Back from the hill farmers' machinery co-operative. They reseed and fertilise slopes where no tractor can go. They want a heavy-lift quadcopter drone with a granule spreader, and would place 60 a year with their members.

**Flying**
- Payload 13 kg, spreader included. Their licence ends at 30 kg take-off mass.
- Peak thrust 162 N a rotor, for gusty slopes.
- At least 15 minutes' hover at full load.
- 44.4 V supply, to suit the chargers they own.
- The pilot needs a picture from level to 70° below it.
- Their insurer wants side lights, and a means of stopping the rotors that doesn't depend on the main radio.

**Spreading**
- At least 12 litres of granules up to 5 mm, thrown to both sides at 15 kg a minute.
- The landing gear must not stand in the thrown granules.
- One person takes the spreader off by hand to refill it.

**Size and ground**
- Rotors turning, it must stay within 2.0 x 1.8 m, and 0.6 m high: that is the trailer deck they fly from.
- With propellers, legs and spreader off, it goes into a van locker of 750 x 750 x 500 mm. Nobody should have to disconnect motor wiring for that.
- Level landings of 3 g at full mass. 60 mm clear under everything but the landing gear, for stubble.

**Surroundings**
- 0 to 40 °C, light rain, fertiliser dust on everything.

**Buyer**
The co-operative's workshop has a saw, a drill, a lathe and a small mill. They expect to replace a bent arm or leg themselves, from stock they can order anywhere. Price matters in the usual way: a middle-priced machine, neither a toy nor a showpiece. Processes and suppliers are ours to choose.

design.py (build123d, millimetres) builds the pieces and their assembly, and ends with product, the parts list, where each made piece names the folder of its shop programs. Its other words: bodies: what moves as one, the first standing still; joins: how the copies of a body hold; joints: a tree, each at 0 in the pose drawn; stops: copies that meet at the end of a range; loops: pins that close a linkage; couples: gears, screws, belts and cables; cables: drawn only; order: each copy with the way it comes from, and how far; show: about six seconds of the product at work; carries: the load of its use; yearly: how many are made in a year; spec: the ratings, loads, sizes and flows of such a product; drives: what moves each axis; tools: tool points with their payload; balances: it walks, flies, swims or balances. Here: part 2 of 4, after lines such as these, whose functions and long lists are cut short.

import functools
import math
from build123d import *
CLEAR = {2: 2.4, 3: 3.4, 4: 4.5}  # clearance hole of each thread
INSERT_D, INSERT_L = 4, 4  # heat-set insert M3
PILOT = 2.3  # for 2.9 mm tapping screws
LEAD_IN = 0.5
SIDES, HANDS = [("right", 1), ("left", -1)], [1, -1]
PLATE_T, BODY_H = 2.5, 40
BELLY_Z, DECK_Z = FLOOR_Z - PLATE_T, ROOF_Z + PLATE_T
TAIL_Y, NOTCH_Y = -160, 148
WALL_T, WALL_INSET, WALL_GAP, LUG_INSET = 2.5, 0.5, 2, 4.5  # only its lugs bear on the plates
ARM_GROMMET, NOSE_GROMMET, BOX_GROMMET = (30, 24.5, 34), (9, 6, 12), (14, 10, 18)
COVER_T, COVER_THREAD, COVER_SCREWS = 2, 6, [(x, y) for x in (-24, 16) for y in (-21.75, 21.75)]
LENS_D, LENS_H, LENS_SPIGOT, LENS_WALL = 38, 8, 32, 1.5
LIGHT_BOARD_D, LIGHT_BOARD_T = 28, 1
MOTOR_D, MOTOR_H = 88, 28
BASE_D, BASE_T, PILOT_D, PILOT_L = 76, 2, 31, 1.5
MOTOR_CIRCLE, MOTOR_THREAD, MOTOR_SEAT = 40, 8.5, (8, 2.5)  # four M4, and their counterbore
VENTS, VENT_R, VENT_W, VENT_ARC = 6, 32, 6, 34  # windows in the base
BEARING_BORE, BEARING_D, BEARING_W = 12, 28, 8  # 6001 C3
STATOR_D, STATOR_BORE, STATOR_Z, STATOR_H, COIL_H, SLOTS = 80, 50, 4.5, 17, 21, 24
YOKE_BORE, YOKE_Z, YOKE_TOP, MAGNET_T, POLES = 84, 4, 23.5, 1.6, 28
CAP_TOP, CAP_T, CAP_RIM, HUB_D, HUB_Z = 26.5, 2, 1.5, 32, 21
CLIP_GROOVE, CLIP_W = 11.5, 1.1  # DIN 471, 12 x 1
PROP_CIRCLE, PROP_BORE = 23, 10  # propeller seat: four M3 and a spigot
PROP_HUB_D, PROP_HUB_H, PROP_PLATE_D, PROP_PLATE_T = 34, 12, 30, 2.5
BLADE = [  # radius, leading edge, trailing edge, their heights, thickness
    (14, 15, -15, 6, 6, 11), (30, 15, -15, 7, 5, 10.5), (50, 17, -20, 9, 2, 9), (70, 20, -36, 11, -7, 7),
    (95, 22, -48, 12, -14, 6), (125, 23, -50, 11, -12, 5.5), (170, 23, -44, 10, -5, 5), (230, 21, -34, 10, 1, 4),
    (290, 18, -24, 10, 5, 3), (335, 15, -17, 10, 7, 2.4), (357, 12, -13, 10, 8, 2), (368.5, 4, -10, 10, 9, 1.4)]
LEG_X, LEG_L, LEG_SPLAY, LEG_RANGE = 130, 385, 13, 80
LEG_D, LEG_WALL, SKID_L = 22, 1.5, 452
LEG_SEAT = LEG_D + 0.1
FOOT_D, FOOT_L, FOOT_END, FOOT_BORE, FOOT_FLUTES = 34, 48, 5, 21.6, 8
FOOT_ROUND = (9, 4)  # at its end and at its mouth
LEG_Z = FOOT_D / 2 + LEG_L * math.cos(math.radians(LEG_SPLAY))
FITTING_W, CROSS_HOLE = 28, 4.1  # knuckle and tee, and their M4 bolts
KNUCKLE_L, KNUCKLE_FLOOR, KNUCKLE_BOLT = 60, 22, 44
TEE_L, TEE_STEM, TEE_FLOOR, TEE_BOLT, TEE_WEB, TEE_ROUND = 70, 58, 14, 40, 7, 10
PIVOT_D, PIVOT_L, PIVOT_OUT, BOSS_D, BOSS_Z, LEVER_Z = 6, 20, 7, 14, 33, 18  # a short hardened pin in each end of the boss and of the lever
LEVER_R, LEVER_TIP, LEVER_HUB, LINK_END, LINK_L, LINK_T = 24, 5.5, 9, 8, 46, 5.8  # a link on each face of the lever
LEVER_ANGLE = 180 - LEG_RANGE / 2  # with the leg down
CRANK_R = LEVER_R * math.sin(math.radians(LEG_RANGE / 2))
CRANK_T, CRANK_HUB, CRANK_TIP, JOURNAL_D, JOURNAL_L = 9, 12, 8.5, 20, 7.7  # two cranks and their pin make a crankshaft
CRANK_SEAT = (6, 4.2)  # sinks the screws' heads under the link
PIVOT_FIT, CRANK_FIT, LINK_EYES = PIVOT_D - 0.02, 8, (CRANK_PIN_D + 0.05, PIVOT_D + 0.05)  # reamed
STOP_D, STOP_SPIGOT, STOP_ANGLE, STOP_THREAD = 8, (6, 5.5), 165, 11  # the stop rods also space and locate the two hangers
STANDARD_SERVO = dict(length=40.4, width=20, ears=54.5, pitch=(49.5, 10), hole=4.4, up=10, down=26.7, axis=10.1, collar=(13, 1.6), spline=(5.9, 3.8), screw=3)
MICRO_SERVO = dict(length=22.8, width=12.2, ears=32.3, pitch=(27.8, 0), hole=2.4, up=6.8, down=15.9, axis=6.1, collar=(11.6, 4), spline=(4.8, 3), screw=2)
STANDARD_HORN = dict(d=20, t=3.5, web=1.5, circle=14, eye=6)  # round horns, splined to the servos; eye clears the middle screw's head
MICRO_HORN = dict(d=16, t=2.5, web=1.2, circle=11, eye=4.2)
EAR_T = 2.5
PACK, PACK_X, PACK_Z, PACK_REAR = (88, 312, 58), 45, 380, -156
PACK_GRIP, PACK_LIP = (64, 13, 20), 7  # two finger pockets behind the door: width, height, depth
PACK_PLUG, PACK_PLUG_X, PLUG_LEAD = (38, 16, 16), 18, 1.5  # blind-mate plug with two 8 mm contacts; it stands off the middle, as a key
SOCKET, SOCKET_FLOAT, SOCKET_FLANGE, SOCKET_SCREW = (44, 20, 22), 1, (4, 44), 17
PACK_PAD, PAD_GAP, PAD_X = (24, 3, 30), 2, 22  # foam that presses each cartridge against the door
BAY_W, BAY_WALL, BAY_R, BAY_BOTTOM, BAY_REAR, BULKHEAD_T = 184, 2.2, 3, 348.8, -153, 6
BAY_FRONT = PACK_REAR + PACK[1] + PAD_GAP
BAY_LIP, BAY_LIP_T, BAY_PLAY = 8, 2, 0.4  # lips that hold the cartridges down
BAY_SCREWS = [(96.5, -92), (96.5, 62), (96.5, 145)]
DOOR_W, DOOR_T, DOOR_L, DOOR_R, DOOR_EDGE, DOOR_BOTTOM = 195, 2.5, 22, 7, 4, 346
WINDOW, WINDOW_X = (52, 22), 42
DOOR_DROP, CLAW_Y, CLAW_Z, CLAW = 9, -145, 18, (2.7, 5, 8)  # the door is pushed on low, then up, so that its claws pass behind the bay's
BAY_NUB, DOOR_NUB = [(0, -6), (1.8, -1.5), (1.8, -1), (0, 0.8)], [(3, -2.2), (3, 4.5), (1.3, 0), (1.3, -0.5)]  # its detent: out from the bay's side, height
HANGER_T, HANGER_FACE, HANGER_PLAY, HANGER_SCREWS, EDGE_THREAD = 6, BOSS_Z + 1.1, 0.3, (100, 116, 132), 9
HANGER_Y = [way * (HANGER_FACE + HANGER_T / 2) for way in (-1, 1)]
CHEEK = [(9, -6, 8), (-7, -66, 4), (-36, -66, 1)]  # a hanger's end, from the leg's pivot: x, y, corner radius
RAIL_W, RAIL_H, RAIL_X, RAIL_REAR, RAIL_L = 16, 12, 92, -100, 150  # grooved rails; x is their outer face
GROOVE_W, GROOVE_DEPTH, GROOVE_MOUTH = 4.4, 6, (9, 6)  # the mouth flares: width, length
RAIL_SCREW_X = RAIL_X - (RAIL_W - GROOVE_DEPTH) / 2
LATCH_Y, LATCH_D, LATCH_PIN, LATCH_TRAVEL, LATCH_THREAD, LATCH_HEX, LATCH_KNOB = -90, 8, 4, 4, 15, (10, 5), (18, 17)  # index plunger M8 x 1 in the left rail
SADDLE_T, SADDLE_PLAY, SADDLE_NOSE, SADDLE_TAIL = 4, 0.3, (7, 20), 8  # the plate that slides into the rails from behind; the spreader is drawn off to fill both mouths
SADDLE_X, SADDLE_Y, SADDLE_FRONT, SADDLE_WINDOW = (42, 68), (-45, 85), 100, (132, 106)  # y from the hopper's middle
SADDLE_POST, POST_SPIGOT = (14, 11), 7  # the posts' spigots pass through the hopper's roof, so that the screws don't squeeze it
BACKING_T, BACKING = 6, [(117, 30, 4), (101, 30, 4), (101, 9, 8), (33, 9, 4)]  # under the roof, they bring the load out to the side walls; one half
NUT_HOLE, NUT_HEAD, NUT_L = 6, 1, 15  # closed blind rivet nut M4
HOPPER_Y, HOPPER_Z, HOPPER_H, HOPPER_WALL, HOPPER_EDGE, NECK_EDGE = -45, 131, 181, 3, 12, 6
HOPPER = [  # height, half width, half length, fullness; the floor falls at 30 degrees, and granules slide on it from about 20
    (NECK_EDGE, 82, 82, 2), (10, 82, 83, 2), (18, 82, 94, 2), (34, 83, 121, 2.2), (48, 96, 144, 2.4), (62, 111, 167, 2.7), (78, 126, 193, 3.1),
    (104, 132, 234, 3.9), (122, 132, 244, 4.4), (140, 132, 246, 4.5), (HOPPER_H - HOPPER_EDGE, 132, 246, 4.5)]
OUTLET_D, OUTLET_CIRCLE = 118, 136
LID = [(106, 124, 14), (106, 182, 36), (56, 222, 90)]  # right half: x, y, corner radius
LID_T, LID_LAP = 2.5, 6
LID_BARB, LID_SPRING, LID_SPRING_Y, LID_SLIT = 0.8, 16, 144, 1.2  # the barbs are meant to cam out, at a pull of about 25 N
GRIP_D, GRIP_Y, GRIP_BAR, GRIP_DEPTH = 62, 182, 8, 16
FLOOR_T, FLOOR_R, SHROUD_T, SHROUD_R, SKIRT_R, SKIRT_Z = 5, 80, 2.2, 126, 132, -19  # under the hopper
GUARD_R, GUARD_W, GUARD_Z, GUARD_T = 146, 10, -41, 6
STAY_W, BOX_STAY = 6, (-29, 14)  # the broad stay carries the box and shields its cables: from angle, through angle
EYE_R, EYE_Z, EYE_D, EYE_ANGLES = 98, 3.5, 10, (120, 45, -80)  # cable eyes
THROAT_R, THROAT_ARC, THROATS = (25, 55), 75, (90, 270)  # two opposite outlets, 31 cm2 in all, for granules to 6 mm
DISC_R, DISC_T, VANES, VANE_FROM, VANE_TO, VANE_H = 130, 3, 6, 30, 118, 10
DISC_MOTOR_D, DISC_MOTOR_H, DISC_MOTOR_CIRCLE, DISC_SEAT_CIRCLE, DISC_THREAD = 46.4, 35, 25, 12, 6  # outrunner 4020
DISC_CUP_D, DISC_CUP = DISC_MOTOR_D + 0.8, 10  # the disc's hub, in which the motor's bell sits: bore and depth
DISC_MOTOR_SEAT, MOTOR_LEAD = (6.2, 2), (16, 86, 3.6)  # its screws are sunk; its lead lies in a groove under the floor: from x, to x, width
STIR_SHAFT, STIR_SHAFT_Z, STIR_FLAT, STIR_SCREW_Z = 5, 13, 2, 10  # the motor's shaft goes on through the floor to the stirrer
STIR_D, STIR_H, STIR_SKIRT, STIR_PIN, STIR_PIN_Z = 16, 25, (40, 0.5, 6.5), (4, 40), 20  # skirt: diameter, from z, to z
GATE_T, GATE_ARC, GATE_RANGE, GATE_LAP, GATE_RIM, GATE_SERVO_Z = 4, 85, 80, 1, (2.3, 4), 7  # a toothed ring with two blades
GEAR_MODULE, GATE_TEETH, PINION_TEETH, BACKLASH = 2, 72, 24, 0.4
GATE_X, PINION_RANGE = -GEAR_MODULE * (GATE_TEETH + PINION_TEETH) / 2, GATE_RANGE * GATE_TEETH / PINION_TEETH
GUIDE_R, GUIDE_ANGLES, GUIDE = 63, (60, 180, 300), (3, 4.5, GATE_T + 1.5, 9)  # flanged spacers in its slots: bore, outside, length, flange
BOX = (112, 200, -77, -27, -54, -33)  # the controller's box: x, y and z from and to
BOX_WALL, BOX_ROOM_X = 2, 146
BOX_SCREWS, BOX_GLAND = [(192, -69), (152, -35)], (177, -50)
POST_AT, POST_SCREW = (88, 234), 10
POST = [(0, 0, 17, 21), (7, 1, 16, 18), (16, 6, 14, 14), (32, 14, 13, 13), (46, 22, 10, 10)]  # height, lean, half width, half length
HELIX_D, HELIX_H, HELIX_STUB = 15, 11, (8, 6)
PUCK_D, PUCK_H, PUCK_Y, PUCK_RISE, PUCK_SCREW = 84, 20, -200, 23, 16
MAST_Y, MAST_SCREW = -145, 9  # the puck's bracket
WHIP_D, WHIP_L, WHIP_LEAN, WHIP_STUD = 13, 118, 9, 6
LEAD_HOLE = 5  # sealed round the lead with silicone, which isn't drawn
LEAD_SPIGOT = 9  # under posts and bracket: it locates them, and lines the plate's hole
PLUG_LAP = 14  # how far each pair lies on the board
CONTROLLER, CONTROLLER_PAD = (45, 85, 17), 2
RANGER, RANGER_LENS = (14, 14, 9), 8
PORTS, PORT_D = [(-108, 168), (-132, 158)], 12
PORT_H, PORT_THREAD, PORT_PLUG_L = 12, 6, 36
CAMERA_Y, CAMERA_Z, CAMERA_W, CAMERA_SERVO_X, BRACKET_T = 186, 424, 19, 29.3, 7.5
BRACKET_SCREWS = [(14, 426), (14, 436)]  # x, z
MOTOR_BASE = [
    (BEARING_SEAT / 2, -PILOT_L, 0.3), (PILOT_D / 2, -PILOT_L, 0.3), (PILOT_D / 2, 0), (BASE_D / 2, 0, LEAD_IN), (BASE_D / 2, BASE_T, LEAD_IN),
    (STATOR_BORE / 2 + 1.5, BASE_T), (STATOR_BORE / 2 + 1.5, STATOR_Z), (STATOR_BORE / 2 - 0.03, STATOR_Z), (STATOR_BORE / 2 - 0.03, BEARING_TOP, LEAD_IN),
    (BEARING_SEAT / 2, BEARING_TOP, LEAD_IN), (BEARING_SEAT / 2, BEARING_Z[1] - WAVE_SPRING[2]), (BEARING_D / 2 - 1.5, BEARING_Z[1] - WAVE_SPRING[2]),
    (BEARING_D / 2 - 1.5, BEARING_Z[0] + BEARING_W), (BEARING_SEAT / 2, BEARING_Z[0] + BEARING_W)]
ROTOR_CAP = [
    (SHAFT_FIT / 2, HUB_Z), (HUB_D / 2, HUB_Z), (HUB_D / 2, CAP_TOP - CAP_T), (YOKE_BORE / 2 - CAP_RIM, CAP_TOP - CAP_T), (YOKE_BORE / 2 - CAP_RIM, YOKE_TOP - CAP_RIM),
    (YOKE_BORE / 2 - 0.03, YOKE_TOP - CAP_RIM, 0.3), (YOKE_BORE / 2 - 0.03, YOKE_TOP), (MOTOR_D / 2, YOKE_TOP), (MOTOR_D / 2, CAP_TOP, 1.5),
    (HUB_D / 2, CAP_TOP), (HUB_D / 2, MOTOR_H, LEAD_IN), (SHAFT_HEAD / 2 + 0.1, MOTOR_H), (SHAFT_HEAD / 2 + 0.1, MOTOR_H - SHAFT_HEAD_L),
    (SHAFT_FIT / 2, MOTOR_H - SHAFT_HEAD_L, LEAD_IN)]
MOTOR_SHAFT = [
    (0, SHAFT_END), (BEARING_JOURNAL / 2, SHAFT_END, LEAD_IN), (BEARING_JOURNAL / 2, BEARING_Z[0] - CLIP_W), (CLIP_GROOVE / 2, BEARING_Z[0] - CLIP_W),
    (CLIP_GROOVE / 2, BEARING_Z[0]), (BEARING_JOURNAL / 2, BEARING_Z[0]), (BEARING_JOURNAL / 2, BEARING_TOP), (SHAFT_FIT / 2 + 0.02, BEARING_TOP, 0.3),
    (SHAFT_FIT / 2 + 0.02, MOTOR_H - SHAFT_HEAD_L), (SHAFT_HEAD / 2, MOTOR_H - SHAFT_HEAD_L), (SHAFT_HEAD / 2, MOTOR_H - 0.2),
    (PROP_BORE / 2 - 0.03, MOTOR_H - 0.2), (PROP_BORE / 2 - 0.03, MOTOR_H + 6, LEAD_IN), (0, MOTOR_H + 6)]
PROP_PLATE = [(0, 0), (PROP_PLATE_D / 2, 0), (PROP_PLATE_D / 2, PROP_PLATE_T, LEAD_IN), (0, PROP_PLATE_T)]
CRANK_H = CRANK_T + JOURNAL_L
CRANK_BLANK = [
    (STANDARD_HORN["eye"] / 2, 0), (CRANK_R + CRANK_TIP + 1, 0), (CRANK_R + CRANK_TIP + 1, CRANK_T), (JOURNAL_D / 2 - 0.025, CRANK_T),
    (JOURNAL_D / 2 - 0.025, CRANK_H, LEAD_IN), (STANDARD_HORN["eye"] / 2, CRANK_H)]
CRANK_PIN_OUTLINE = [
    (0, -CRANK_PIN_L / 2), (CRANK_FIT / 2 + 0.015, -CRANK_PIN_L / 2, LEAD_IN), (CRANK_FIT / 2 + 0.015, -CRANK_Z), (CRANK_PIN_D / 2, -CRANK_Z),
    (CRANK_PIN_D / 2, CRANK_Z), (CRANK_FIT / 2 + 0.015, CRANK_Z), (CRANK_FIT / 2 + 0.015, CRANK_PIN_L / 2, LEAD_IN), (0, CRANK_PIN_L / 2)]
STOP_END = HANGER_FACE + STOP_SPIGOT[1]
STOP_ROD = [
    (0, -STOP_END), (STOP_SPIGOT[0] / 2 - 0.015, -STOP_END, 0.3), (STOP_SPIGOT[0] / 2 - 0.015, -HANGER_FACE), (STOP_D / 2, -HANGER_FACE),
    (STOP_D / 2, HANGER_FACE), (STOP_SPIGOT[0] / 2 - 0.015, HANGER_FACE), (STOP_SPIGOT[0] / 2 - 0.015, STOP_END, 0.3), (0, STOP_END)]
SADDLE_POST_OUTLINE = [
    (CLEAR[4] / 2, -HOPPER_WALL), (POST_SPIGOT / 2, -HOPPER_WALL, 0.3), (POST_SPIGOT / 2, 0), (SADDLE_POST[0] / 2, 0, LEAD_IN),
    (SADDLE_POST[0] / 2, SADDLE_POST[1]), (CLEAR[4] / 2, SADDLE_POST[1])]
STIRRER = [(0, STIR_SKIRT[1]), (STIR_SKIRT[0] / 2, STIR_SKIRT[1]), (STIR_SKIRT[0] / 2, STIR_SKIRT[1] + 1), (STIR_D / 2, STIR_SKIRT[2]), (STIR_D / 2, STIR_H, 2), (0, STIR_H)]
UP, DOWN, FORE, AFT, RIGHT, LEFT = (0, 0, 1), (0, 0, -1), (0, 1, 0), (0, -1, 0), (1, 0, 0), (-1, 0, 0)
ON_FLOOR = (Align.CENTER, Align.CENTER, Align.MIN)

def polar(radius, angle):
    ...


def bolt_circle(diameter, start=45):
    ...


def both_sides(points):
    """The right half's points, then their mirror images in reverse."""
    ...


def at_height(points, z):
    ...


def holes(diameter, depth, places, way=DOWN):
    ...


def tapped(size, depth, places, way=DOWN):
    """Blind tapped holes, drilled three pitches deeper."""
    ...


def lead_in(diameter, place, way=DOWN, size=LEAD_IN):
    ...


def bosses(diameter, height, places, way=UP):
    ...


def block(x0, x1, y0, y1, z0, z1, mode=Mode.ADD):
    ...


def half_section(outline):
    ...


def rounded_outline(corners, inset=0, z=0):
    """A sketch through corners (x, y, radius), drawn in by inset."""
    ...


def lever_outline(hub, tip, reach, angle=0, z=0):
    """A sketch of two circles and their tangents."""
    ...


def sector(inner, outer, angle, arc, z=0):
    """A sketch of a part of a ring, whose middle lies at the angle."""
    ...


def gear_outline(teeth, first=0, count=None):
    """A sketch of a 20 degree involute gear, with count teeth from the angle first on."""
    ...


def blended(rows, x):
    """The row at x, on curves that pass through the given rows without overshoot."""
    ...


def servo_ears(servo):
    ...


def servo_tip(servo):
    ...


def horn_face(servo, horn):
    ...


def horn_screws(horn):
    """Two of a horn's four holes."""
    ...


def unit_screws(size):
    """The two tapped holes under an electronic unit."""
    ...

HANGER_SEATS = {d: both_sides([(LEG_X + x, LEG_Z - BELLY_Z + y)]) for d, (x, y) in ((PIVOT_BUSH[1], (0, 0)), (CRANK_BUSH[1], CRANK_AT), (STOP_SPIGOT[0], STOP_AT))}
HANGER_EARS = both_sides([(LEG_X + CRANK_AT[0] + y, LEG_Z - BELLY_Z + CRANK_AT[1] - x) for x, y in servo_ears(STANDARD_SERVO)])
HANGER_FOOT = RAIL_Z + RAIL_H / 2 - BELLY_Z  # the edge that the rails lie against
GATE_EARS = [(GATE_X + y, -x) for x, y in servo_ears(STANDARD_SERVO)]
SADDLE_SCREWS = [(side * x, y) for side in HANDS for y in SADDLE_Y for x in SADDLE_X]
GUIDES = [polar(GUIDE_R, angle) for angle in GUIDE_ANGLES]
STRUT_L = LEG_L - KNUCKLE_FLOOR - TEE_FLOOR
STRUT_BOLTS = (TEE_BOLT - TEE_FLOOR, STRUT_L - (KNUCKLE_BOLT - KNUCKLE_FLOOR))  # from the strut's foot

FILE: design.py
def make_lens():
    with BuildPart() as lens:
        bosses(LENS_D, LENS_H, [(0, 0, 0)], DOWN)
        fillet(lens.edges().sort_by(Axis.Z)[0], LENS_H / 2)
        bosses(LENS_SPIGOT, COVER_T, [(0, 0, 0)])
        holes(LIGHT_BOARD_D + 0.6, COVER_T, [(0, 0, COVER_T)])
        holes(LIGHT_BOARD_D - 2, LENS_H - LENS_WALL, [(0, 0, 0)])
    return lens.part


def make_light_board():
    with BuildPart() as board:
        Cylinder(LIGHT_BOARD_D / 2, LIGHT_BOARD_T, align=ON_FLOOR)
    return board.part


def make_motor_base():
    section = half_section(MOTOR_BASE)
    with BuildPart() as base:
        revolve(section, Axis.Z)
        with BuildSketch():
            with PolarLocations(0, VENTS):
                SlotArc(Edge.make_circle(VENT_R, start_angle=-VENT_ARC / 2, end_angle=VENT_ARC / 2), VENT_W)
        extrude(amount=BASE_T, mode=Mode.SUBTRACT)
        tapped(4, MOTOR_THREAD, at_height(bolt_circle(MOTOR_CIRCLE), 0), UP)
    return base.part


def make_rotor_cap():
    section = half_section(ROTOR_CAP)
    with BuildPart() as cap:
        revolve(section, Axis.Z)
        holes(3, MOTOR_H - HUB_Z, at_height(bolt_circle(PROP_CIRCLE), MOTOR_H))
    return cap.part


def make_motor_shaft():
    section = half_section(MOTOR_SHAFT)
    with BuildPart() as shaft:
        revolve(section, Axis.Z)
    return shaft.part


def make_propeller_plate():
    section = half_section(PROP_PLATE)
    with BuildPart() as plate:
        revolve(section, Axis.Z)
        holes(CLEAR[3], PROP_PLATE_T, at_height(bolt_circle(PROP_CIRCLE), PROP_PLATE_T))
    return plate.part


# ================================================================ legs
def make_stop_rod():
    section = half_section(STOP_ROD)
    with BuildPart() as rod:
        revolve(section, Axis.Z)
        tapped(4, STOP_THREAD, [(0, 0, STOP_END)])
        tapped(4, STOP_THREAD, [(0, 0, -STOP_END)], UP)
    return rod.part


def make_knuckle():
    """The head of a leg; the strut leaves toward -y."""
    angle = LEVER_ANGLE - LEG_SPLAY
    lever = lever_outline(LEVER_HUB, LEVER_TIP, LEVER_R, angle)
    with BuildPart() as knuckle:
        with BuildSketch() as side:
            Circle(FITTING_W / 2)
            Rectangle(FITTING_W, KNUCKLE_L, align=(Align.CENTER, Align.MAX))
            add(lever)
            fillet(side.vertices().filter_by(lambda v: v.Y > 0.1 and abs(math.hypot(v.X, v.Y) - FITTING_W / 2) < 0.01), 5.5)
        extrude(amount=FITTING_W / 2, both=True)
        extrude(lever, LEVER_Z, both=True)
        Cylinder(BOSS_D / 2, 2 * BOSS_Z)
        holes(PIVOT_FIT, 2 * BOSS_Z, [(0, 0, BOSS_Z)])
        holes(PIVOT_FIT, 2 * LEVER_Z, [(*polar(LEVER_R, angle), LEVER_Z)])
        for way in (1, -1):
            lead_in(PIVOT_FIT, (0, 0, way * BOSS_Z), (0, 0, -way))
            lead_in(PIVOT_FIT, (*polar(LEVER_R, angle), way * LEVER_Z), (0, 0, -way))
        holes(LEG_SEAT, KNUCKLE_L - KNUCKLE_FLOOR, [(0, -KNUCKLE_L, 0)], FORE)
        lead_in(LEG_SEAT, (0, -KNUCKLE_L, 0), FORE)
        holes(CROSS_HOLE, FITTING_W, [(0, -KNUCKLE_BOLT, FITTING_W / 2)])
    return knuckle.part


def make_crank():
    section, arm = half_section(CRANK_BLANK), lever_outline(CRANK_HUB, CRANK_TIP, CRANK_R)
    with BuildPart() as crank:
        revolve(section, Axis.Z)
        extrude(arm, CRANK_H, dir=UP, mode=Mode.INTERSECT)
        holes(CRANK_FIT, CRANK_T, [(CRANK_R, 0, CRANK_T)])
        lead_in(CRANK_FIT, (CRANK_R, 0, 0), UP)
        holes(CLEAR[3], CRANK_H, at_height(horn_screws(STANDARD_HORN), 0), UP)
        holes(*CRANK_SEAT, at_height(horn_screws(STANDARD_HORN), 0), UP)
    return crank.part


def make_crank_pin():
    section = half_section(CRANK_PIN_OUTLINE)
    with BuildPart() as pin:
        revolve(section, Axis.Z)
    return pin.part


def make_link():
    """The crank's eye lies on the origin, the lever's toward +x."""
    outline = lever_outline(LINK_END, LEVER_TIP, LINK_L)
    with BuildPart() as link:
        extrude(outline, LINK_T / 2, both=True)
        for eye, x in zip(LINK_EYES, (0, LINK_L)):
            holes(eye, LINK_T, [(x, 0, LINK_T / 2)])
    return link.part


def make_strut():
    with BuildPart() as strut:
        Cylinder(LEG_D / 2, STRUT_L, align=ON_FLOOR)
        Hole(LEG_D / 2 - LEG_WALL)
        holes(CROSS_HOLE, LEG_D, [(LEG_D / 2, 0, STRUT_BOLTS[0])], LEFT)
        holes(CROSS_HOLE, LEG_D, [(0, LEG_D / 2, STRUT_BOLTS[1])], AFT)
    return strut.part


def make_skid():
    with BuildPart() as skid:
        Cylinder(LEG_D / 2, SKID_L)
        Hole(LEG_D / 2 - LEG_WALL)
        holes(CROSS_HOLE, LEG_D, [(LEG_D / 2, 0, 0)], LEFT)
    return skid.part


def make_tee():
    """The skid runs along x, the strut comes from +y."""
    half = FITTING_W / 2
    with BuildPart() as tee:
        with BuildSketch() as side:
            Rectangle(TEE_L, FITTING_W)
            Rectangle(FITTING_W, TEE_STEM, align=(Align.CENTER, Align.MIN))
            fillet(side.vertices().filter_by(lambda v: abs(abs(v.X) - half) < 0.01 and abs(v.Y - half) < 0.01), TEE_WEB)
        extrude(amount=half, both=True)
        rims = tee.edges().filter_by(Plane.XY).filter_by(lambda e: abs(e.center().X) < TEE_L / 2 - 1 and e.center().Y < TEE_STEM - 1)
        fillet(rims, TEE_ROUND)
        holes(LEG_SEAT, TEE_L, [(-TEE_L / 2, 0, 0)], RIGHT)
        lead_in(LEG_SEAT, (TEE_L / 2, 0, 0), LEFT)
        holes(LEG_SEAT, TEE_STEM - TEE_FLOOR, [(0, TEE_STEM, 0)], AFT)
        lead_in(LEG_SEAT, (0, TEE_STEM, 0), AFT)
        holes(CROSS_HOLE, FITTING_W, [(0, 0, half), (0, TEE_BOLT, half)])
    return tee.part


def make_skid_cap():
    """Its mouth lies on z = 0."""
    with BuildPart() as cap:
        Cylinder(FOOT_D / 2, FOOT_L, align=ON_FLOOR)
        fillet(cap.edges().sort_by(Axis.Z)[-1], FOOT_ROUND[0])
        fillet(cap.edges().sort_by(Axis.Z)[0], FOOT_ROUND[1])
        with PolarLocations(FOOT_D / 2 + 1, FOOT_FLUTES, 180 / FOOT_FLUTES):
            Cylinder(2, FOOT_L, align=ON_FLOOR, mode=Mode.SUBTRACT)
        holes(FOOT_BORE, FOOT_L - FOOT_END, [(0, 0, 0)], UP)
    return cap.part


# ================================================================ battery bay; z = 0 is the bottom plate's underside
def door_catch(root, way, nub):
    """Claws and a detent's nub on both sides: on the bay (way -1) the claws stand behind CLAW_Y, in the door (1) ahead of it. Their ramps draw the door home."""
    middle, (proud, length, height) = PACK_Z - BELLY_Z, CLAW
    ramped = [(0, -height / 2), (length, -height / 2), (length, height / 2), (1.5, height / 2), (0, 1)]
    with BuildPart() as catch:
        with BuildSketch(Plane.YZ.offset(root)):
            with Locations((CLAW_Y, middle - CLAW_Z), (CLAW_Y, middle + CLAW_Z)):
                Polygon(*[(way * y, way * z) for y, z in ramped], align=None)
        extrude(amount=-way * proud)
        with BuildSketch(Plane.XZ.offset(-CLAW_Y)):
            Polygon(*[(BAY_W / 2 + x, middle + z) for x, z in nub], align=None)
        extrude(amount=length, both=True)
        mirror(about=Plane.YZ)
    return catch.part


def make_battery_bay():
    half, room, bottom, front = BAY_W / 2, BAY_W / 2 - BAY_WALL, BAY_BOTTOM - BELLY_Z, BAY_FRONT + BULKHEAD_T
    middle, socket_x, catch = PACK_Z - BELLY_Z, PACK_X + PACK_PLUG_X, door_catch(BAY_W / 2, -1, BAY_NUB)
    lip = middle + PACK[2] / 2 + BAY_PLAY
    with BuildPart() as bay:
        block(-half, half, BAY_REAR, front, bottom, 0)
        fillet(bay.edges().filter_by(Axis.Y).group_by(Axis.Z)[0], BAY_R)
        add(catch)
        for x, y in both_sides(BAY_SCREWS):
            block(math.copysign(room, x), x, y - 4.5, y + 4.5, -14, 0)
            bosses(9, 14, [(x, y, 0)], DOWN)
            holes(INSERT_D, INSERT_L + 2, [(x, y, 0)])
        block(-room, room, BAY_REAR, BAY_FRONT, bottom + BAY_WALL, 0, Mode.SUBTRACT)
        block(-0.7, 0.7, BAY_REAR, BAY_FRONT, bottom, lip)  # guide between the two cartridges
        for x0, x1 in ((-room, BAY_LIP - room), (-BAY_LIP, BAY_LIP), (room - BAY_LIP, room)):
            block(x0, x1, BAY_REAR, BAY_FRONT, lip, lip + BAY_LIP_T)
        block(-38, 38, NOTCH_Y - 2, BAY_FRONT, -BAY_WALL, 0)  # roof under the nose notch
        with Locations(*[(0, y + way * (HANGER_T / 2 + HANGER_PLAY + 1.5), bottom) for y in HANGER_Y for way in (-1, 1)]):  # ribs that brace the hangers fore and aft
            Box(BAY_W - 40, 3, 3, align=(Align.CENTER, Align.CENTER, Align.MAX))
        with Locations((-socket_x, front, middle), (socket_x, front, middle)):  # windows for the sockets
            Box(SOCKET[0] + 2 * SOCKET_FLOAT, 2 * BULKHEAD_T, SOCKET[2] + 2 * SOCKET_FLOAT, mode=Mode.SUBTRACT)
        holes(PILOT, BULKHEAD_T, [(x, front, middle + z) for x in (-socket_x, socket_x) for z in (-SOCKET_SCREW, SOCKET_SCREW)], AFT)
        with Locations(*[(x, y, bottom) for x in (-PACK_X, PACK_X) for y in (-70, 0, 100)]):  # drains and vents
            Box(50, 4, 3 * BAY_WALL, mode=Mode.SUBTRACT)
    return bay.part


def make_battery_door():
    rear, bottom, middle = PACK_REAR - DOOR_T, DOOR_BOTTOM - BELLY_Z, PACK_Z - BELLY_Z
    room = DOOR_W / 2 - DOOR_T
    catch = door_catch(room, 1, DOOR_NUB)
    with BuildPart() as door:
        block(-DOOR_W / 2, DOOR_W / 2, rear, rear + DOOR_L, bottom, -0.3)
        fillet(door.edges().filter_by(Axis.Z).group_by(Axis.Y)[0], DOOR_R)
        fillet(door.faces().sort_by(Axis.Z)[0].edges().sort_by(Axis.Y)[:-1], DOOR_EDGE)
        with BuildSketch(Plane.XY.offset(bottom + DOOR_T)):
            with Locations((0, PACK_REAR + DOOR_L)):
                RectangleRounded(2 * room, 2 * DOOR_L, DOOR_R - DOOR_T)
        extrude(amount=-bottom, mode=Mode.SUBTRACT)
        with BuildSketch(Plane.XZ.offset(-PACK_REAR)):
            with Locations((-WINDOW_X, middle), (WINDOW_X, middle)):
                RectangleRounded(*WINDOW, 6)
        extrude(amount=DOOR_T, mode=Mode.SUBTRACT)
        add(catch)
    return door.part


# ================================================================ hangers and payload mount
def make_hanger():
    """Front and rear are alike; the rear one carries the servos. y = 0 is its top edge."""
    inner, cradle = BAY_W / 2 + 2 * HANGER_PLAY, BAY_BOTTOM - BELLY_Z - HANGER_PLAY
    cheek = [(LEG_X + x, LEG_Z - BELLY_Z + y, radius) for x, y, radius in CHEEK]
    outline = rounded_outline(both_sides([(inner, cradle, BAY_R), (inner, 0, 1), (cheek[0][0], 0, 1), *cheek, (cheek[-1][0], HANGER_FOOT, 1)]))
    with BuildPart() as hanger:
        extrude(outline, HANGER_T / 2, both=True)
        for diameter, places in (*HANGER_SEATS.items(), (3, HANGER_EARS)):
            holes(diameter, HANGER_T, at_height(places, HANGER_T / 2))
        tapped(3, EDGE_THREAD, [(side * x, 0, 0) for side in HANDS for x in HANGER_SCREWS], AFT)
        tapped(3, EDGE_THREAD, [(side * RAIL_SCREW_X, HANGER_FOOT, 0) for side in HANDS], FORE)
    return hanger.part


def groove_outline():
    """Half of a rail's groove, from its mouth."""
    return [(0, GROOVE_MOUTH[0] / 2), (GROOVE_MOUTH[1], GROOVE_W / 2), (RAIL_L, GROOVE_W / 2)]


def make_rail():
    """x runs forward from its rear end, z inward from its outer face. Left and right are alike."""
    with BuildPart() as rail:
        block(0, RAIL_L, -RAIL_H / 2, RAIL_H / 2, 0, RAIL_W)
        with BuildSketch(Plane.XY.offset(RAIL_W)):
            Polygon(*[(x, -y) for x, y in groove_outline()], *reversed(groove_outline()), align=None)
        extrude(amount=-GROOVE_DEPTH, mode=Mode.SUBTRACT)
        holes(CLEAR[3], RAIL_H, [(y - RAIL_REAR, RAIL_H / 2, RAIL_X - RAIL_SCREW_X) for y in HANGER_Y], AFT)
        holes(LATCH_D, RAIL_W, [(LATCH_Y - RAIL_REAR, 0, 0)], UP)
    return rail.part


def make_saddle():
    """Its tapered nose finds the rails and pushes the latch back; its tail stops against their ends. y runs from the hopper's middle."""
    edge, stop = RAIL_X - RAIL_W + GROOVE_DEPTH - SADDLE_PLAY, RAIL_REAR - HOPPER_Y - 0.2
    outline = rounded_outline(both_sides([(RAIL_X - 2, stop - SADDLE_TAIL, 3), (RAIL_X - 2, stop, 1), (edge, stop, 0.5),
                                          (edge, SADDLE_FRONT - SADDLE_NOSE[1], 10), (edge - SADDLE_NOSE[0], SADDLE_FRONT, 4)]))
    with BuildPart() as saddle:
        with BuildSketch():
            add(outline)
            with Locations((0, sum(SADDLE_Y) / 2)):
                RectangleRounded(*SADDLE_WINDOW, 12, mode=Mode.SUBTRACT)
            with Locations(*both_sides([(edge, LATCH_Y - HOPPER_Y)])):  # notches for the latch
                SlotCenterToCenter(2 * LATCH_TRAVEL, LATCH_PIN + 0.5, mode=Mode.SUBTRACT)
        extrude(amount=SADDLE_T)
        holes(CLEAR[4], SADDLE_T, at_height(SADDLE_SCREWS, SADDLE_T))
    return saddle.part


def make_saddle_post():
    section = half_section(SADDLE_POST_OUTLINE)
    with BuildPart() as post:
        revolve(section, Axis.Z)
    return post.part


def make_backing_plate():
    """x runs out from the hopper's middle."""
    outline = rounded_outline([*BACKING, *[(x, -y, radius) for x, y, radius in reversed(BACKING)]])
    with BuildPart() as plate:
        extrude(outline, BACKING_T, dir=UP)
        holes(4, BACKING_T, [(x, 0, BACKING_T) for x in SADDLE_X])
    return plate.part


# ================================================================ hopper and spreader
def oval(z, width, length, fullness):
    """A level section: an ellipse at a fullness of 2, nearly square at 6."""
    turns = [(k + 0.5) * math.pi / 16 for k in range(32)]
    points = [(width * math.copysign(abs(math.cos(t)) ** (2 / fullness), math.cos(t)), length * math.copysign(abs(math.sin(t)) ** (2 / fullness), math.sin(t)), z) for t in turns]
    return Face(Wire([Edge.make_spline(points, periodic=True, parameters=list(range(33)))]))


def hopper_level(z, wall):
    """The section at a height, as a ball of the wall's radius leaves it: along, across and over the corners."""
    def reaches(level):
        _, width, length, fullness = blended(HOPPER, min(max(level, HOPPER[0][0]), HOPPER[-1][0]))
        return width, length, 2 ** (1 - 1 / fullness) / math.hypot(1 / width, 1 / length)

    ball = [polar(wall, angle) for angle in range(-85, 90, 5)]
    width, length, corner = (min(reaches(z + up)[k] - out for out, up in ball) for k in range(3))
    return z, width, length, 1 / (1 - math.log2(corner * math.hypot(1 / width, 1 / length)))


@functools.cache
def hopper_body(wall=0):
    """The hopper's outside or, with a wall, its room."""
    levels = [a[0] + (b[0] - a[0]) * k / 3 for a, b in zip(HOPPER, HOPPER[1:]) for k in range(3)] + [HOPPER[-1][0]]
    flank = [hopper_level(z, wall) for z in levels]

    def rim(row, radius, way):
        steps = [polar(radius - wall, a) for a in (0, 15, 30, 45, 60, 75, 90)]
        return [(row[0] + way * up, row[1] - radius + wall + out, row[2] - radius + wall + out, row[3]) for out, up in steps]

    with BuildPart() as body:
        for rows in (rim(flank[0], NECK_EDGE, -1), flank, rim(flank[-1], HOPPER_EDGE, 1)):
            loft([oval(*row) for row in rows])
    return body.part


def lid_outline(inset=0, z=0):
    return rounded_outline(both_sides(LID), inset, z)


def make_hopper():
    outside, room, mouth = hopper_body(), hopper_body(HOPPER_WALL), lid_outline(LID_LAP, HOPPER_H)
    with BuildPart() as hopper:
        add(outside)
        add(room, mode=Mode.SUBTRACT)
        for turn in (0, 180):
            extrude(mouth.rotate(Axis.Z, turn), 2 * HOPPER_WALL, dir=DOWN, mode=Mode.SUBTRACT)
        holes(POST_SPIGOT + 0.2, 2 * HOPPER_WALL, at_height(SADDLE_SCREWS, HOPPER_H))
        holes(OUTLET_D, 2 * HOPPER_WALL, [(0, 0, 0)], UP)
        holes(NUT_HOLE, 2 * HOPPER_WALL, at_height(bolt_circle(OUTLET_CIRCLE), 0), UP)
    return hopper.part


def make_lid():
    """Lies on z = 0. Two spring arms, cut from its skirt, hold it under the hopper's roof by barbs that are ramped both ways."""
    plug = LID_LAP + 0.3
    top, skirt, hollow = lid_outline(), lid_outline(plug), lid_outline(plug + 1.5)
    edge, rim, tip = LID[0][0] - plug, LID[0][0] - LID_LAP, LID_SPRING_Y + LID_SPRING
    ball = (GRIP_D**2 / 4 + GRIP_DEPTH**2) / (2 * GRIP_DEPTH)
    with BuildPart() as lid:
        extrude(top, LID_T, dir=UP)
        for radius, height, mode in ((ball + 2, LID_T, Mode.ADD), (ball, LID_T + 1, Mode.SUBTRACT)):  # the grip's dish
            with BuildSketch(Plane((0, GRIP_Y, 0), x_dir=(1, 0, 0), z_dir=(0, -1, 0))):
                with Locations((0, LID_T + ball - GRIP_DEPTH)):
                    Circle(radius)
                with Locations((0, height)):
                    Rectangle(radius, radius, align=(Align.MIN, Align.MAX), mode=Mode.INTERSECT)
            revolve(axis=Axis((0, GRIP_Y, 0), UP), mode=mode)
        with BuildSketch(Plane((0, GRIP_Y, 0), x_dir=(0, 1, 0), z_dir=(1, 0, 0))):  # and the bar across it
            with Locations((0, LID_T + ball - GRIP_DEPTH)):
                Circle(ball + 1)
            with Locations((0, LID_T)):
                Rectangle(2 * ball, ball, align=(Align.CENTER, Align.MAX), mode=Mode.INTERSECT)
        extrude(amount=GRIP_BAR / 2, both=True)
        with BuildSketch():
            add(skirt)
            add(hollow, mode=Mode.SUBTRACT)
        extrude(amount=-HOPPER_WALL - 5)
        for side in (-1, 1):
            block(side * (edge - 2), side * rim, LID_SPRING_Y, tip + LID_SLIT, -LID_SLIT, 0, Mode.SUBTRACT)
            block(side * (edge - 2), side * rim, tip, tip + LID_SLIT, -HOPPER_WALL - 5, 0, Mode.SUBTRACT)
            with BuildSketch(Plane.XZ.offset(2.5 - tip)):
                Polygon(*[(side * x, -HOPPER_WALL - z) for x, z in ((edge - 1, 0), (rim, 0), (rim + LID_BARB, LEAD_IN), (edge - 0.2, 5), (edge - 1, 5))][::-side], align=None)
            extrude(amount=2.5, both=True)
    return lid.part

def make_spreader_housing():
    x0, x1, y0, y1, z0, z1 = BOX
    shroud = half_section([(0, 0), (0, -FLOOR_T), (SHROUD_R - 2, -FLOOR_T), (SKIRT_R - 2.5, SKIRT_Z), (SKIRT_R, SKIRT_Z),
                           (SHROUD_R, SHROUD_T - FLOOR_T), (FLOOR_R + 3, SHROUD_T - FLOOR_T), (FLOOR_R, 0)])
    guard = half_section([(GUARD_R - GUARD_W, GUARD_Z), (GUARD_R, GUARD_Z, 1), (GUARD_R, GUARD_Z + GUARD_T, 2), (GUARD_R - GUARD_W, GUARD_Z + GUARD_T)])
    stay = half_section([(SKIRT_R - 4.5, SKIRT_Z + 9), (SKIRT_R - 1, SKIRT_Z + 0.5), (GUARD_R - GUARD_W - 1, SKIRT_Z - 7),
                         (GUARD_R - GUARD_W + 1, GUARD_Z + 3), (GUARD_R - 2, GUARD_Z + 3), (GUARD_R - 3, SKIRT_Z - 7)])
    servo, nuts = STANDARD_SERVO, bolt_circle(OUTLET_CIRCLE)
    seat = GATE_SERVO_Z - EAR_T
    pilot = half_section([(THROAT_R[1] + 0.5, 0), (OUTLET_D / 2 - 0.3, 0), (OUTLET_D / 2 - 0.3, HOPPER_WALL, LEAD_IN), (OUTLET_D / 2 - 1.5, HOPPER_WALL)])
    throats = [sector(*THROAT_R, angle, THROAT_ARC) for angle in THROATS]
    with BuildPart() as housing:
        block(*BOX)
        fillet(housing.edges().filter_by(Axis.Z).group_by(Axis.X)[-1], 6)
        block(BOX_ROOM_X, x1 - BOX_WALL - 1, y0 + BOX_WALL, y1 - BOX_WALL, z0 + BOX_WALL, z1, Mode.SUBTRACT)
        bosses(10, z1 - z0, at_height(BOX_SCREWS, z0))
        holes(PILOT, 10, at_height(BOX_SCREWS, z1))
        holes(2 * (GUARD_R - GUARD_W) + 1, z1 - z0, [(0, 0, z1)])
        revolve(guard, Axis.Z)
        revolve(shroud, Axis.Z)
        for k in range(4):
            extrude(stay.rotate(Axis.Z, 15 + 90 * k), STAY_W / 2, both=True)
        revolve(stay.rotate(Axis.Z, BOX_STAY[0]), Axis.Z, BOX_STAY[1])
        for angle in EYE_ANGLES:
            with BuildSketch(Plane((*polar(EYE_R, angle), EYE_Z), x_dir=UP, z_dir=(*polar(1, angle + 90), 0))):
                Circle(EYE_D / 2 + 2.5)
                Circle(EYE_D / 2, mode=Mode.SUBTRACT)
            extrude(amount=3, both=True)
        revolve(pilot, Axis.Z)
        for throat in throats:
            extrude(throat, FLOOR_T, dir=DOWN, mode=Mode.SUBTRACT)
        for diameter, depth in ((CLEAR[3], FLOOR_T), DISC_MOTOR_SEAT):
            holes(diameter, depth, at_height(bolt_circle(DISC_MOTOR_CIRCLE), 0))
        holes(STIR_SHAFT + 0.6, FLOOR_T, [(0, 0, 0)])
        holes(INSERT_D, FLOOR_T, at_height(GUIDES, 0))
        holes(10, NUT_HEAD, at_height(nuts, 0))
        with Locations(*[Plane((x, y, -FLOOR_T), z_dir=DOWN) for x, y in nuts]):
            CounterSinkHole(CLEAR[4] / 2, 4.5, FLOOR_T, 90)
        bosses(7, seat + FLOOR_T, at_height(GATE_EARS, -FLOOR_T))
        holes(PILOT, 8, at_height(GATE_EARS, seat))
        block(GATE_X - servo["width"] / 2 - 0.3, GATE_X + servo["width"] / 2 + 0.3, -servo["axis"] - 0.3, servo["length"] - servo["axis"] + 0.3, -FLOOR_T, seat, Mode.SUBTRACT)
        start, end, width = MOTOR_LEAD
        block(start, FLOOR_R - 1, -width / 2, width / 2, -FLOOR_T, width - FLOOR_T, Mode.SUBTRACT)
        block(FLOOR_R - 1, end + 6, -width / 2, width / 2, -FLOOR_T, 0, Mode.SUBTRACT)
    return housing.part


def make_box_cover():
    x0, x1, y0, y1, _, _ = BOX
    with BuildPart() as cover:
        block(x0, x1, y0, y1, 0, BOX_WALL)
        fillet(cover.edges().filter_by(Axis.Z).group_by(Axis.X)[-1], 6)
        holes(2 * GUARD_R, BOX_WALL, [(0, 0, BOX_WALL)])
        holes(CLEAR[3], BOX_WALL, at_height(BOX_SCREWS, BOX_WALL))
        holes(BOX_GROMMET[0], BOX_WALL, [(*BOX_GLAND, BOX_WALL)])
    return cover.part


GATE_TOP = -FLOOR_T - 0.3
GATE_CUP, GATE_WEB = horn_face(STANDARD_SERVO, STANDARD_HORN) - GATE_SERVO_Z + GATE_TOP, 2.5  # how far the horn reaches in, and the floor under it


def make_gate():
    """Its top face lies on z = 0; it turns about the disc's axis, on the three spacers in its slots."""
    step, inside = 360 / GATE_TEETH, THROAT_R[1] + GATE_LAP / 2
    ring = gear_outline(GATE_TEETH, 180 - GATE_RANGE - 2.5 * step, round(GATE_RANGE / step) + 6)
    blades = [sector(THROAT_R[0] - GATE_LAP, inside + 1, angle, GATE_ARC) for angle in THROATS]
    with BuildPart() as gate:
        extrude(ring, GATE_T, dir=DOWN)
        bosses(2 * (inside + GATE_RIM[0]), GATE_T + GATE_RIM[1], [(0, 0, 0)], DOWN)  # stiffens the ring, and keeps granules out of the slots
        holes(2 * inside, GATE_T + GATE_RIM[1], [(0, 0, 0)])
        for blade in blades:
            extrude(blade, GATE_T, dir=DOWN)
        with BuildSketch():
            for angle in GUIDE_ANGLES:
                SlotArc(Edge.make_circle(GUIDE_R, start_angle=-GATE_RANGE / 2 - 1, end_angle=GATE_RANGE / 2 + 1), GUIDE[1] + 0.4, rotation=angle - GATE_RANGE / 2)
        extrude(amount=-GATE_T, mode=Mode.SUBTRACT)
    return gate.part


def make_gate_pinion():
    """Its top face lies on z = 0; the servo's horn lies in its cup."""
    outline = gear_outline(PINION_TEETH)
    with BuildPart() as pinion:
        extrude(outline, GATE_CUP + GATE_WEB, dir=DOWN)
        holes(STANDARD_HORN["d"] + 0.5, GATE_CUP, [(0, 0, 0)])
        holes(STANDARD_HORN["eye"], GATE_WEB, [(0, 0, -GATE_CUP)])
        holes(CLEAR[3], GATE_WEB, at_height(horn_screws(STANDARD_HORN), -GATE_CUP))
    return pinion.part


def make_stirrer():
    """Its skirt sheds the granules over the motor's screws; its two pins break arches above the outlets."""
    section = half_section(STIRRER)
    with BuildPart() as stirrer:
        revolve(section, Axis.Z)
        holes(STIR_SHAFT + 0.02, STIR_SHAFT_Z + 1, [(0, 0, 0)], UP)
        holes(4, STIR_D, [(0, 0, STIR_SCREW_Z)], RIGHT)
        holes(STIR_PIN[0] - 0.02, STIR_D, [(0, -STIR_D / 2, STIR_PIN_Z)], FORE)
    return stirrer.part


def make_disc():
    """Its top face lies on z = 0."""
    with BuildPart() as disc:
        bosses(2 * DISC_R, DISC_T, [(0, 0, 0)], DOWN)
        bosses(DISC_CUP_D + 2 * DISC_T, DISC_CUP + DISC_T, [(0, 0, 0)], DOWN)
        holes(DISC_CUP_D, DISC_CUP, [(0, 0, 0)])
        with PolarLocations((VANE_FROM + VANE_TO) / 2, VANES):
            Box(VANE_TO - VANE_FROM, 2.5, VANE_H, align=ON_FLOOR)
        holes(4.2, DISC_T, [(0, 0, -DISC_CUP)])
        holes(CLEAR[3], DISC_T, at_height(bolt_circle(DISC_SEAT_CIRCLE, 0), -DISC_CUP))
    return disc.part


# ================================================================ antenna and camera mounts
def make_nose_post():
    height, lean = POST[-1][:2]
    with BuildPart() as post:
        for z, y, width, length in (blended(POST, height * k / 8) for k in range(9)):
            with BuildSketch(Plane.XY.offset(z)):
                with Locations((0, y)):
                    Ellipse(width, length)
        loft()
        bosses(LEAD_SPIGOT, PLATE_T, [(0, 0, 0)], DOWN)
        holes(LEAD_HOLE, PLATE_T, [(0, -0.5, 0)])
        holes(HELIX_STUB[0] + 0.2, HELIX_STUB[1], [(0, lean, height)])
        way = Vector(0, lean, height - HELIX_STUB[1])
        holes(LEAD_HOLE, way.length + 4, [way.normalized() * -2], way)
        holes(INSERT_D, INSERT_L + 2, [(x, 0, 0) for x in (-POST_SCREW, POST_SCREW)], UP)
    return post.part


def make_puck_bracket():
    """Its foot stands on z = 0, with the lead's hole on the origin."""
    reach = PUCK_Y - MAST_Y
    with BuildPart() as bracket:
        with BuildSketch():
            RectangleRounded(2 * MAST_SCREW + 10, 22, 5)
        extrude(amount=7)
        with BuildSketch(Plane.YZ):
            Polygon((reach, PUCK_RISE - 1), (reach, PUCK_RISE - 6), (-10, 0.5), (-4, 0.5), (-4, 7), (reach + 20, PUCK_RISE - 1), align=None)
        extrude(amount=6, both=True)
        bosses(2 * PUCK_SCREW + 12, 4, [(0, reach, PUCK_RISE)], DOWN)
        holes(CLEAR[3], 4, [(x, reach, PUCK_RISE) for x in (-PUCK_SCREW, PUCK_SCREW)])
        holes(INSERT_D, INSERT_L + 1.5, [(x, 0, 0) for x in (-MAST_SCREW, MAST_SCREW)], UP)
        bosses(LEAD_SPIGOT, PLATE_T, [(0, 0, 0)], DOWN)
        holes(LEAD_HOLE, 7 + PLATE_T, [(0, 0, -PLATE_T)], UP)
    return bracket.part


def make_camera_bracket():
    """The origin is the middle of the camera."""
    servo, wall = MICRO_SERVO, NOTCH_Y - WALL_INSET - CAMERA_Y
    x0, x1 = CAMERA_SERVO_X, CAMERA_SERVO_X + BRACKET_T
    with BuildPart() as bracket:
        with BuildSketch(Plane.XY.offset(-3)):
            Polygon((6, wall), (21, wall), (x1, wall + 10), (x1, 0), (x0, 0), (x0, wall + 15), (21, wall + 9), (6, wall + 9), align=None)
        extrude(amount=20)
        block(x0, x1, -11, 11, -24, 17)
        block(x0, x1, -servo["width"] / 2 - 0.25, servo["width"] / 2 + 0.25, servo["axis"] - servo["length"] - 0.25, servo["axis"] + 0.25, Mode.SUBTRACT)
        holes(1.7, BRACKET_T, [(x0, 0, z) for z, _ in servo_ears(servo)], RIGHT)
        holes(PILOT, 9, [(x, wall, z - CAMERA_Z) for x, z in BRACKET_SCREWS], FORE)
    return bracket.part


CRADLE_FACE = CAMERA_SERVO_X - horn_face(MICRO_SERVO, MICRO_HORN)  # lies on the horn
CRADLE_WEB, CRADLE_SHELF, CAMERA_SCREWS = 2.5, 2.5, [(-5, 0), (5, 0)]


def make_camera_cradle():
    half, screws = CAMERA_W / 2, [y for _, y in horn_screws(MICRO_HORN)]
    with BuildPart() as cradle:
        block(-half, CRADLE_FACE, -9, 9, -half - CRADLE_SHELF, -half)
        block(half + 0.2, CRADLE_FACE, -9, 9, -half, 0)
        bosses(18, CRADLE_FACE - half - 0.2, [(CRADLE_FACE, 0, 0)], LEFT)
        holes(MICRO_HORN["eye"], CRADLE_FACE, [(0, 0, 0)], RIGHT)
        holes(CLEAR[2], CRADLE_FACE, [(0, y, 0) for y in screws], RIGHT)
        holes(MICRO_HORN["eye"], CRADLE_FACE - CRADLE_WEB, [(0, y, 0) for y in screws], RIGHT)
        holes(CLEAR[2], CRADLE_SHELF, at_height(CAMERA_SCREWS, -half))
    return cradle.part


# ================================================================ bought: propellers and motors' active parts
def blade_section(hand, radius, lead, trail, lead_z, trail_z, thickness):
    """An oval at the root, which becomes a cambered aerofoil."""
    foil = min(max((radius - 25) / 50, 0), 1)
    points = []
    for k in range(13):
        c, s = polar(1, 30 * k + 180)
        share = (1 + c) / 2
        rise = thickness / 2 * s * (1 + 0.55 * foil * c) + 0.04 * foil * (lead - trail) * s * s
        points.append((radius, hand * (trail + (lead - trail) * share), trail_z + (lead_z - trail_z) * share + rise))
    return Face(Wire([Edge.make_spline(side, parameters=list(range(7)), tangents=[(0, 0, -way), (0, 0, way)]) for side, way in ((points[:7], 1), (points[6:], -1))]))


def make_propeller(hand):
    stations = [radius for a, b in zip(BLADE, BLADE[1:]) for radius in (a[0], (a[0] + b[0]) / 2)] + [BLADE[-1][0]]
    with BuildPart() as blade:
        loft([blade_section(hand, *blended(BLADE, radius)) for radius in reversed(stations)])
    with BuildPart() as propeller:
        Cylinder(PROP_HUB_D / 2, PROP_HUB_H, align=ON_FLOOR, rotation=(0, 0, 90))
        with PolarLocations(0, 2):
            add(blade.part)
        holes(PROP_BORE, PROP_HUB_H, [(0, 0, PROP_HUB_H)])
        holes(3.2, PROP_HUB_H, at_height(bolt_circle(PROP_CIRCLE), PROP_HUB_H))
    return propeller.part


def make_stator():
    with BuildPart() as stator:
        with BuildSketch(Plane.XY.offset(STATOR_Z)):
            Circle(STATOR_D / 2)
            Circle(STATOR_BORE / 2, mode=Mode.SUBTRACT)
            with PolarLocations(STATOR_D / 2, SLOTS, 180 / SLOTS):
                Rectangle(STATOR_D - STATOR_BORE - 6, 1.2, mode=Mode.SUBTRACT)
        extrude(amount=STATOR_H)
        with Locations((0, 0, STATOR_Z + STATOR_H / 2)):
            with PolarLocations((STATOR_D + STATOR_BORE) / 4 + 0.5, SLOTS):  # coils
                Box(9, 6, COIL_H)
    return stator.part


def make_magnet_ring():
    with BuildPart() as ring:
        bosses(MOTOR_D, YOKE_TOP - YOKE_Z, [(0, 0, YOKE_Z)])
        Hole(YOKE_BORE / 2)
        with Locations((0, 0, STATOR_Z)):
            with PolarLocations((YOKE_BORE - MAGNET_T) / 2 + 0.2, POLES):
                Box(MAGNET_T + 0.4, 7, STATOR_H, align=ON_FLOOR)
    return ring.part


def make_bearing_inner():
    return make_spacer(17.1, BEARING_BORE, BEARING_W)


def make_bearing_outer():
    with BuildPart() as ring:
        Cylinder(BEARING_D / 2, BEARING_W, align=ON_FLOOR)
        chamfer(ring.edges().filter_by(GeomType.CIRCLE), 0.3)
        Hole(17.5 / 2)
    return ring.part


def make_circlip():
    inner = CLIP_GROOVE / 2
    with BuildPart() as clip:
        with BuildSketch():
            with Locations((0, 0.4)):
                Circle(inner + 1.4)
            with Locations((0, -inner - 0.5)):
                Rectangle(10, 3)
            Circle(inner, mode=Mode.SUBTRACT)
            Rectangle(3.3, 2 * inner, align=(Align.CENTER, Align.MAX), mode=Mode.SUBTRACT)
        extrude(amount=1)
        holes(1.5, 1, [(x, -inner - 0.7, 1) for x in (-3.4, 3.4)])
    return clip.part


def make_disc_motor_stator():
    with BuildPart() as stator:
        Cylinder(20, 4, align=ON_FLOOR)
        Cylinder(8, DISC_MOTOR_H - 3, align=ON_FLOOR)
        bosses(40, DISC_MOTOR_H - 9, [(0, 0, 5)])
        Hole(4.05)
        holes(19, DISC_THREAD + 1, [(0, 0, DISC_MOTOR_H)])
        holes(3, 4, at_height(bolt_circle(DISC_MOTOR_CIRCLE), 0), UP)
    return stator.part


def make_disc_motor_bell():
    with BuildPart() as bell:
        bosses(DISC_MOTOR_D, DISC_MOTOR_H - 5.5, [(0, 0, 4.5)])
        holes(40.5, DISC_MOTOR_H - 2.8, [(0, 0, 0)], UP)
        bosses(18, DISC_THREAD + 0.5, [(0, 0, DISC_MOTOR_H)], DOWN)
        bosses(8, DISC_MOTOR_H - 1, [(0, 0, 0.5)])
        bosses(4, 5, [(0, 0, DISC_MOTOR_H)])
        bosses(STIR_SHAFT, FLOOR_T + STIR_SHAFT_Z + 1, [(0, 0, 1)], DOWN)
        block(STIR_FLAT, STIR_SHAFT, -STIR_SHAFT, STIR_SHAFT, -FLOOR_T - STIR_SHAFT_Z, 4 - FLOOR_T - STIR_SCREW_Z, Mode.SUBTRACT)
        holes(3, DISC_THREAD, at_height(bolt_circle(DISC_SEAT_CIRCLE, 0), DISC_MOTOR_H))
    return bell.part


def make_servo_case(servo):
    """The ears' underside lies on z = 0, the output is the z axis."""
    middle, width = servo["axis"] - servo["length"] / 2, servo["width"]
    with BuildPart() as case:
        block(servo["axis"] - servo["length"], servo["axis"], -width / 2, width / 2, -servo["down"], servo["up"])
        fillet(case.edges().filter_by(Axis.Z), 1)
        block(middle - servo["ears"] / 2, middle + servo["ears"] / 2, -width / 2, width / 2, 0, EAR_T)
        holes(servo["hole"], EAR_T, at_height(servo_ears(servo), EAR_T))
        bosses(*servo["collar"], [(0, 0, servo["up"])])
        holes(servo["spline"][0] + 0.1, 2, [(0, 0, servo["up"] + servo["collar"][1])])
    return case.part


def make_servo_output(servo):
    diameter, height = servo["spline"]
    with BuildPart() as output:
        bosses(diameter, height + 2, [(0, 0, servo_tip(servo))], DOWN)
        holes(servo["screw"], height + 1, [(0, 0, servo_tip(servo))])
    return output.part


def make_servo_horn(servo, horn):
    """Its face lies on z = 0. The teeth of its socket aren't drawn."""
    diameter, height = servo["spline"]
    length = horn["web"] + height - 0.4
    with BuildPart() as wheel:
        bosses(horn["d"], horn["t"], [(0, 0, 0)], DOWN)
        bosses(diameter + 3, length, [(0, 0, 0)], DOWN)
        holes(diameter, length, [(0, 0, -horn["web"])])
        holes(CLEAR[servo["screw"]], length, [(0, 0, 0)])
        holes(servo["screw"], horn["t"], at_height(bolt_circle(horn["circle"], 0), 0))
    return wheel.part


# ================================================================ bought: batteries and electronics
def make_battery():
    """A cartridge. In front its plug; behind a gauge with the on button and four lamps, between two finger pockets."""
    width, length, height = PACK
    gauge_x, (grip_w, grip_h, grip_depth) = WINDOW_X - PACK_X, PACK_GRIP
    with BuildPart() as pack:
        Box(*PACK)
        fillet(pack.edges().filter_by(Axis.Y), 4)
        chamfer(pack.faces().sort_by(Axis.Y)[-1].edges(), 2)
        with Locations((PACK_PLUG_X, (length + PACK_PLUG[1]) / 2, 0)):
            Box(*PACK_PLUG)
        chamfer(pack.faces().sort_by(Axis.Y)[-1].edges(), PLUG_LEAD)
        for way in (1, -1):
            top = way * (height / 2 - 4)
            block(-grip_w / 2, grip_w / 2, -length / 2, grip_depth - length / 2, top, top - way * grip_h, Mode.SUBTRACT)
            block(-grip_w / 2, grip_w / 2, PACK_LIP - length / 2, grip_depth - length / 2, top, top - way * (grip_h + PACK_LIP), Mode.SUBTRACT)
        with BuildSketch(Plane.XZ.offset(length / 2)):
            with Locations((gauge_x, 0)):
                RectangleRounded(WINDOW[0] - 4, WINDOW[1] - 4, 4)
            with Locations((gauge_x + 15, 0)):
                Circle(5, mode=Mode.SUBTRACT)
            with Locations((gauge_x - 7, 0)):
                with GridLocations(7, 0, 4, 1):
                    Circle(2.2, mode=Mode.SUBTRACT)
        extrude(amount=-1.5, mode=Mode.SUBTRACT)
    return pack.part


def make_battery_socket():
    """Its mouth lies on y = 0. It floats on rubber bushes in its flange, which aren't drawn."""
    width, length, height = SOCKET
    with BuildPart() as socket:
        block(-width / 2, width / 2, 0, length, -height / 2, height / 2)
        with Locations((0, (PACK_PLUG[1] - 1) / 2, 0)):
            Box(PACK_PLUG[0] + 0.4, PACK_PLUG[1] - 1, PACK_PLUG[2] + 0.4, mode=Mode.SUBTRACT)
        chamfer(socket.faces().sort_by(Axis.Y)[0].inner_wires()[0].edges(), PLUG_LEAD)
        for way in (1, -1):
            block(-width / 2, width / 2, BULKHEAD_T, BULKHEAD_T + SOCKET_FLANGE[0], way * height / 2, way * SOCKET_FLANGE[1] / 2)
        holes(CLEAR[3], SOCKET_FLANGE[0], [(0, BULKHEAD_T, z) for z in (-SOCKET_SCREW, SOCKET_SCREW)], FORE)
    return socket.part


def make_battery_pad():
    with BuildPart() as pad:
        Box(*PACK_PAD, align=(Align.CENTER, Align.MAX, Align.CENTER))
    return pad.part


def make_plug_pair(size):
    """A board socket with its keyed plug, whose leads leave toward +y; the board's edge is y = 0."""
    width, length, height = size
    with BuildPart() as pair:
        block(-width / 2, width / 2, -PLUG_LAP, length - PLUG_LAP, 0, height)
        chamfer(pair.edges().filter_by(Axis.Y).group_by(Axis.X)[0], height / 4)
        block(-width, width, length / 2 - PLUG_LAP, length / 2 - PLUG_LAP + 0.5, height - 0.5, height, Mode.SUBTRACT)
    return pair.part


def make_unit(size, screwed=True):
    """A cased electronic unit."""
    with BuildPart() as unit:
        Box(*size, align=ON_FLOOR)
        fillet(unit.edges().filter_by(Axis.Z), 2)
        chamfer(unit.edges().group_by(Axis.Z)[-1], 0.8)
        if screwed:
            holes(3, 6, at_height(unit_screws(size), 0), UP)
    return unit.part


def make_controller_pad():
    with BuildPart() as pad:
        Box(*CONTROLLER[:2], CONTROLLER_PAD, align=ON_FLOOR)
    return pad.part


def make_ranger():
    with BuildPart() as ranger:
        Box(*RANGER, align=(Align.CENTER, Align.CENTER, Align.MAX))
        bosses(RANGER_LENS, WALL_T, [(0, 0, 0)])
    return ranger.part


def make_camera():
    with BuildPart() as camera:
        Box(CAMERA_W, CAMERA_W, CAMERA_W)
        bosses(14, 12, [(0, CAMERA_W / 2, 0)], FORE)
        holes(10, 1, [(0, CAMERA_W / 2 + 12, 0)], AFT)
        holes(2, 4.5, at_height(CAMERA_SCREWS, -CAMERA_W / 2), UP)
    return camera.part


def make_puck():
    radius = PUCK_D / 2
    with BuildPart() as puck:
        with BuildSketch(Plane.XZ):
            with BuildLine():
                Polyline((0, PUCK_H), (0, 0), (radius - 4, 0), (radius, 4), (radius, 8))
                Spline((radius, 8), (radius - 12, PUCK_H - 3), (0, PUCK_H), tangents=((0, 1), (-1, 0)))
            make_face()
        revolve(axis=Axis.Z)
        holes(3, 6, [(x, 0, 0) for x in (-PUCK_SCREW, PUCK_SCREW)], UP)
    return puck.part


def make_helix():
    with BuildPart() as helix:
        Cylinder(HELIX_D / 2, HELIX_H, align=ON_FLOOR)
        fillet(helix.edges().sort_by(Axis.Z)[-1], 1.5)
        bosses(*HELIX_STUB, [(0, 0, 0)], DOWN)
    return helix.part


def make_whip(length):
    """Hangs from z = 0 on a bulkhead stud, with a swivel under it."""
    way = Vector(math.sin(math.radians(WHIP_LEAN)), 0, -math.cos(math.radians(WHIP_LEAN)))
    with BuildPart() as whip:
        bosses(WHIP_D, length - 12, [(0, 0, -12)], way)
        fillet(whip.faces().sort_by(Axis.Z)[0].edges(), 3)
        bosses(WHIP_D - 2, 14, [(0, 0, 0)], DOWN)
        bosses(WHIP_STUD, 8, [(0, 0, 0)])
    return whip.part


def make_port():
    with BuildPart() as port:
        bosses(16, PORT_H, [(0, 0, 0)], DOWN)
        bosses(PORT_D, 11, [(0, 0, 0)])
        holes(PORT_D, PORT_THREAD + 1, [(0, 0, -PORT_H)], UP)
    return port.part
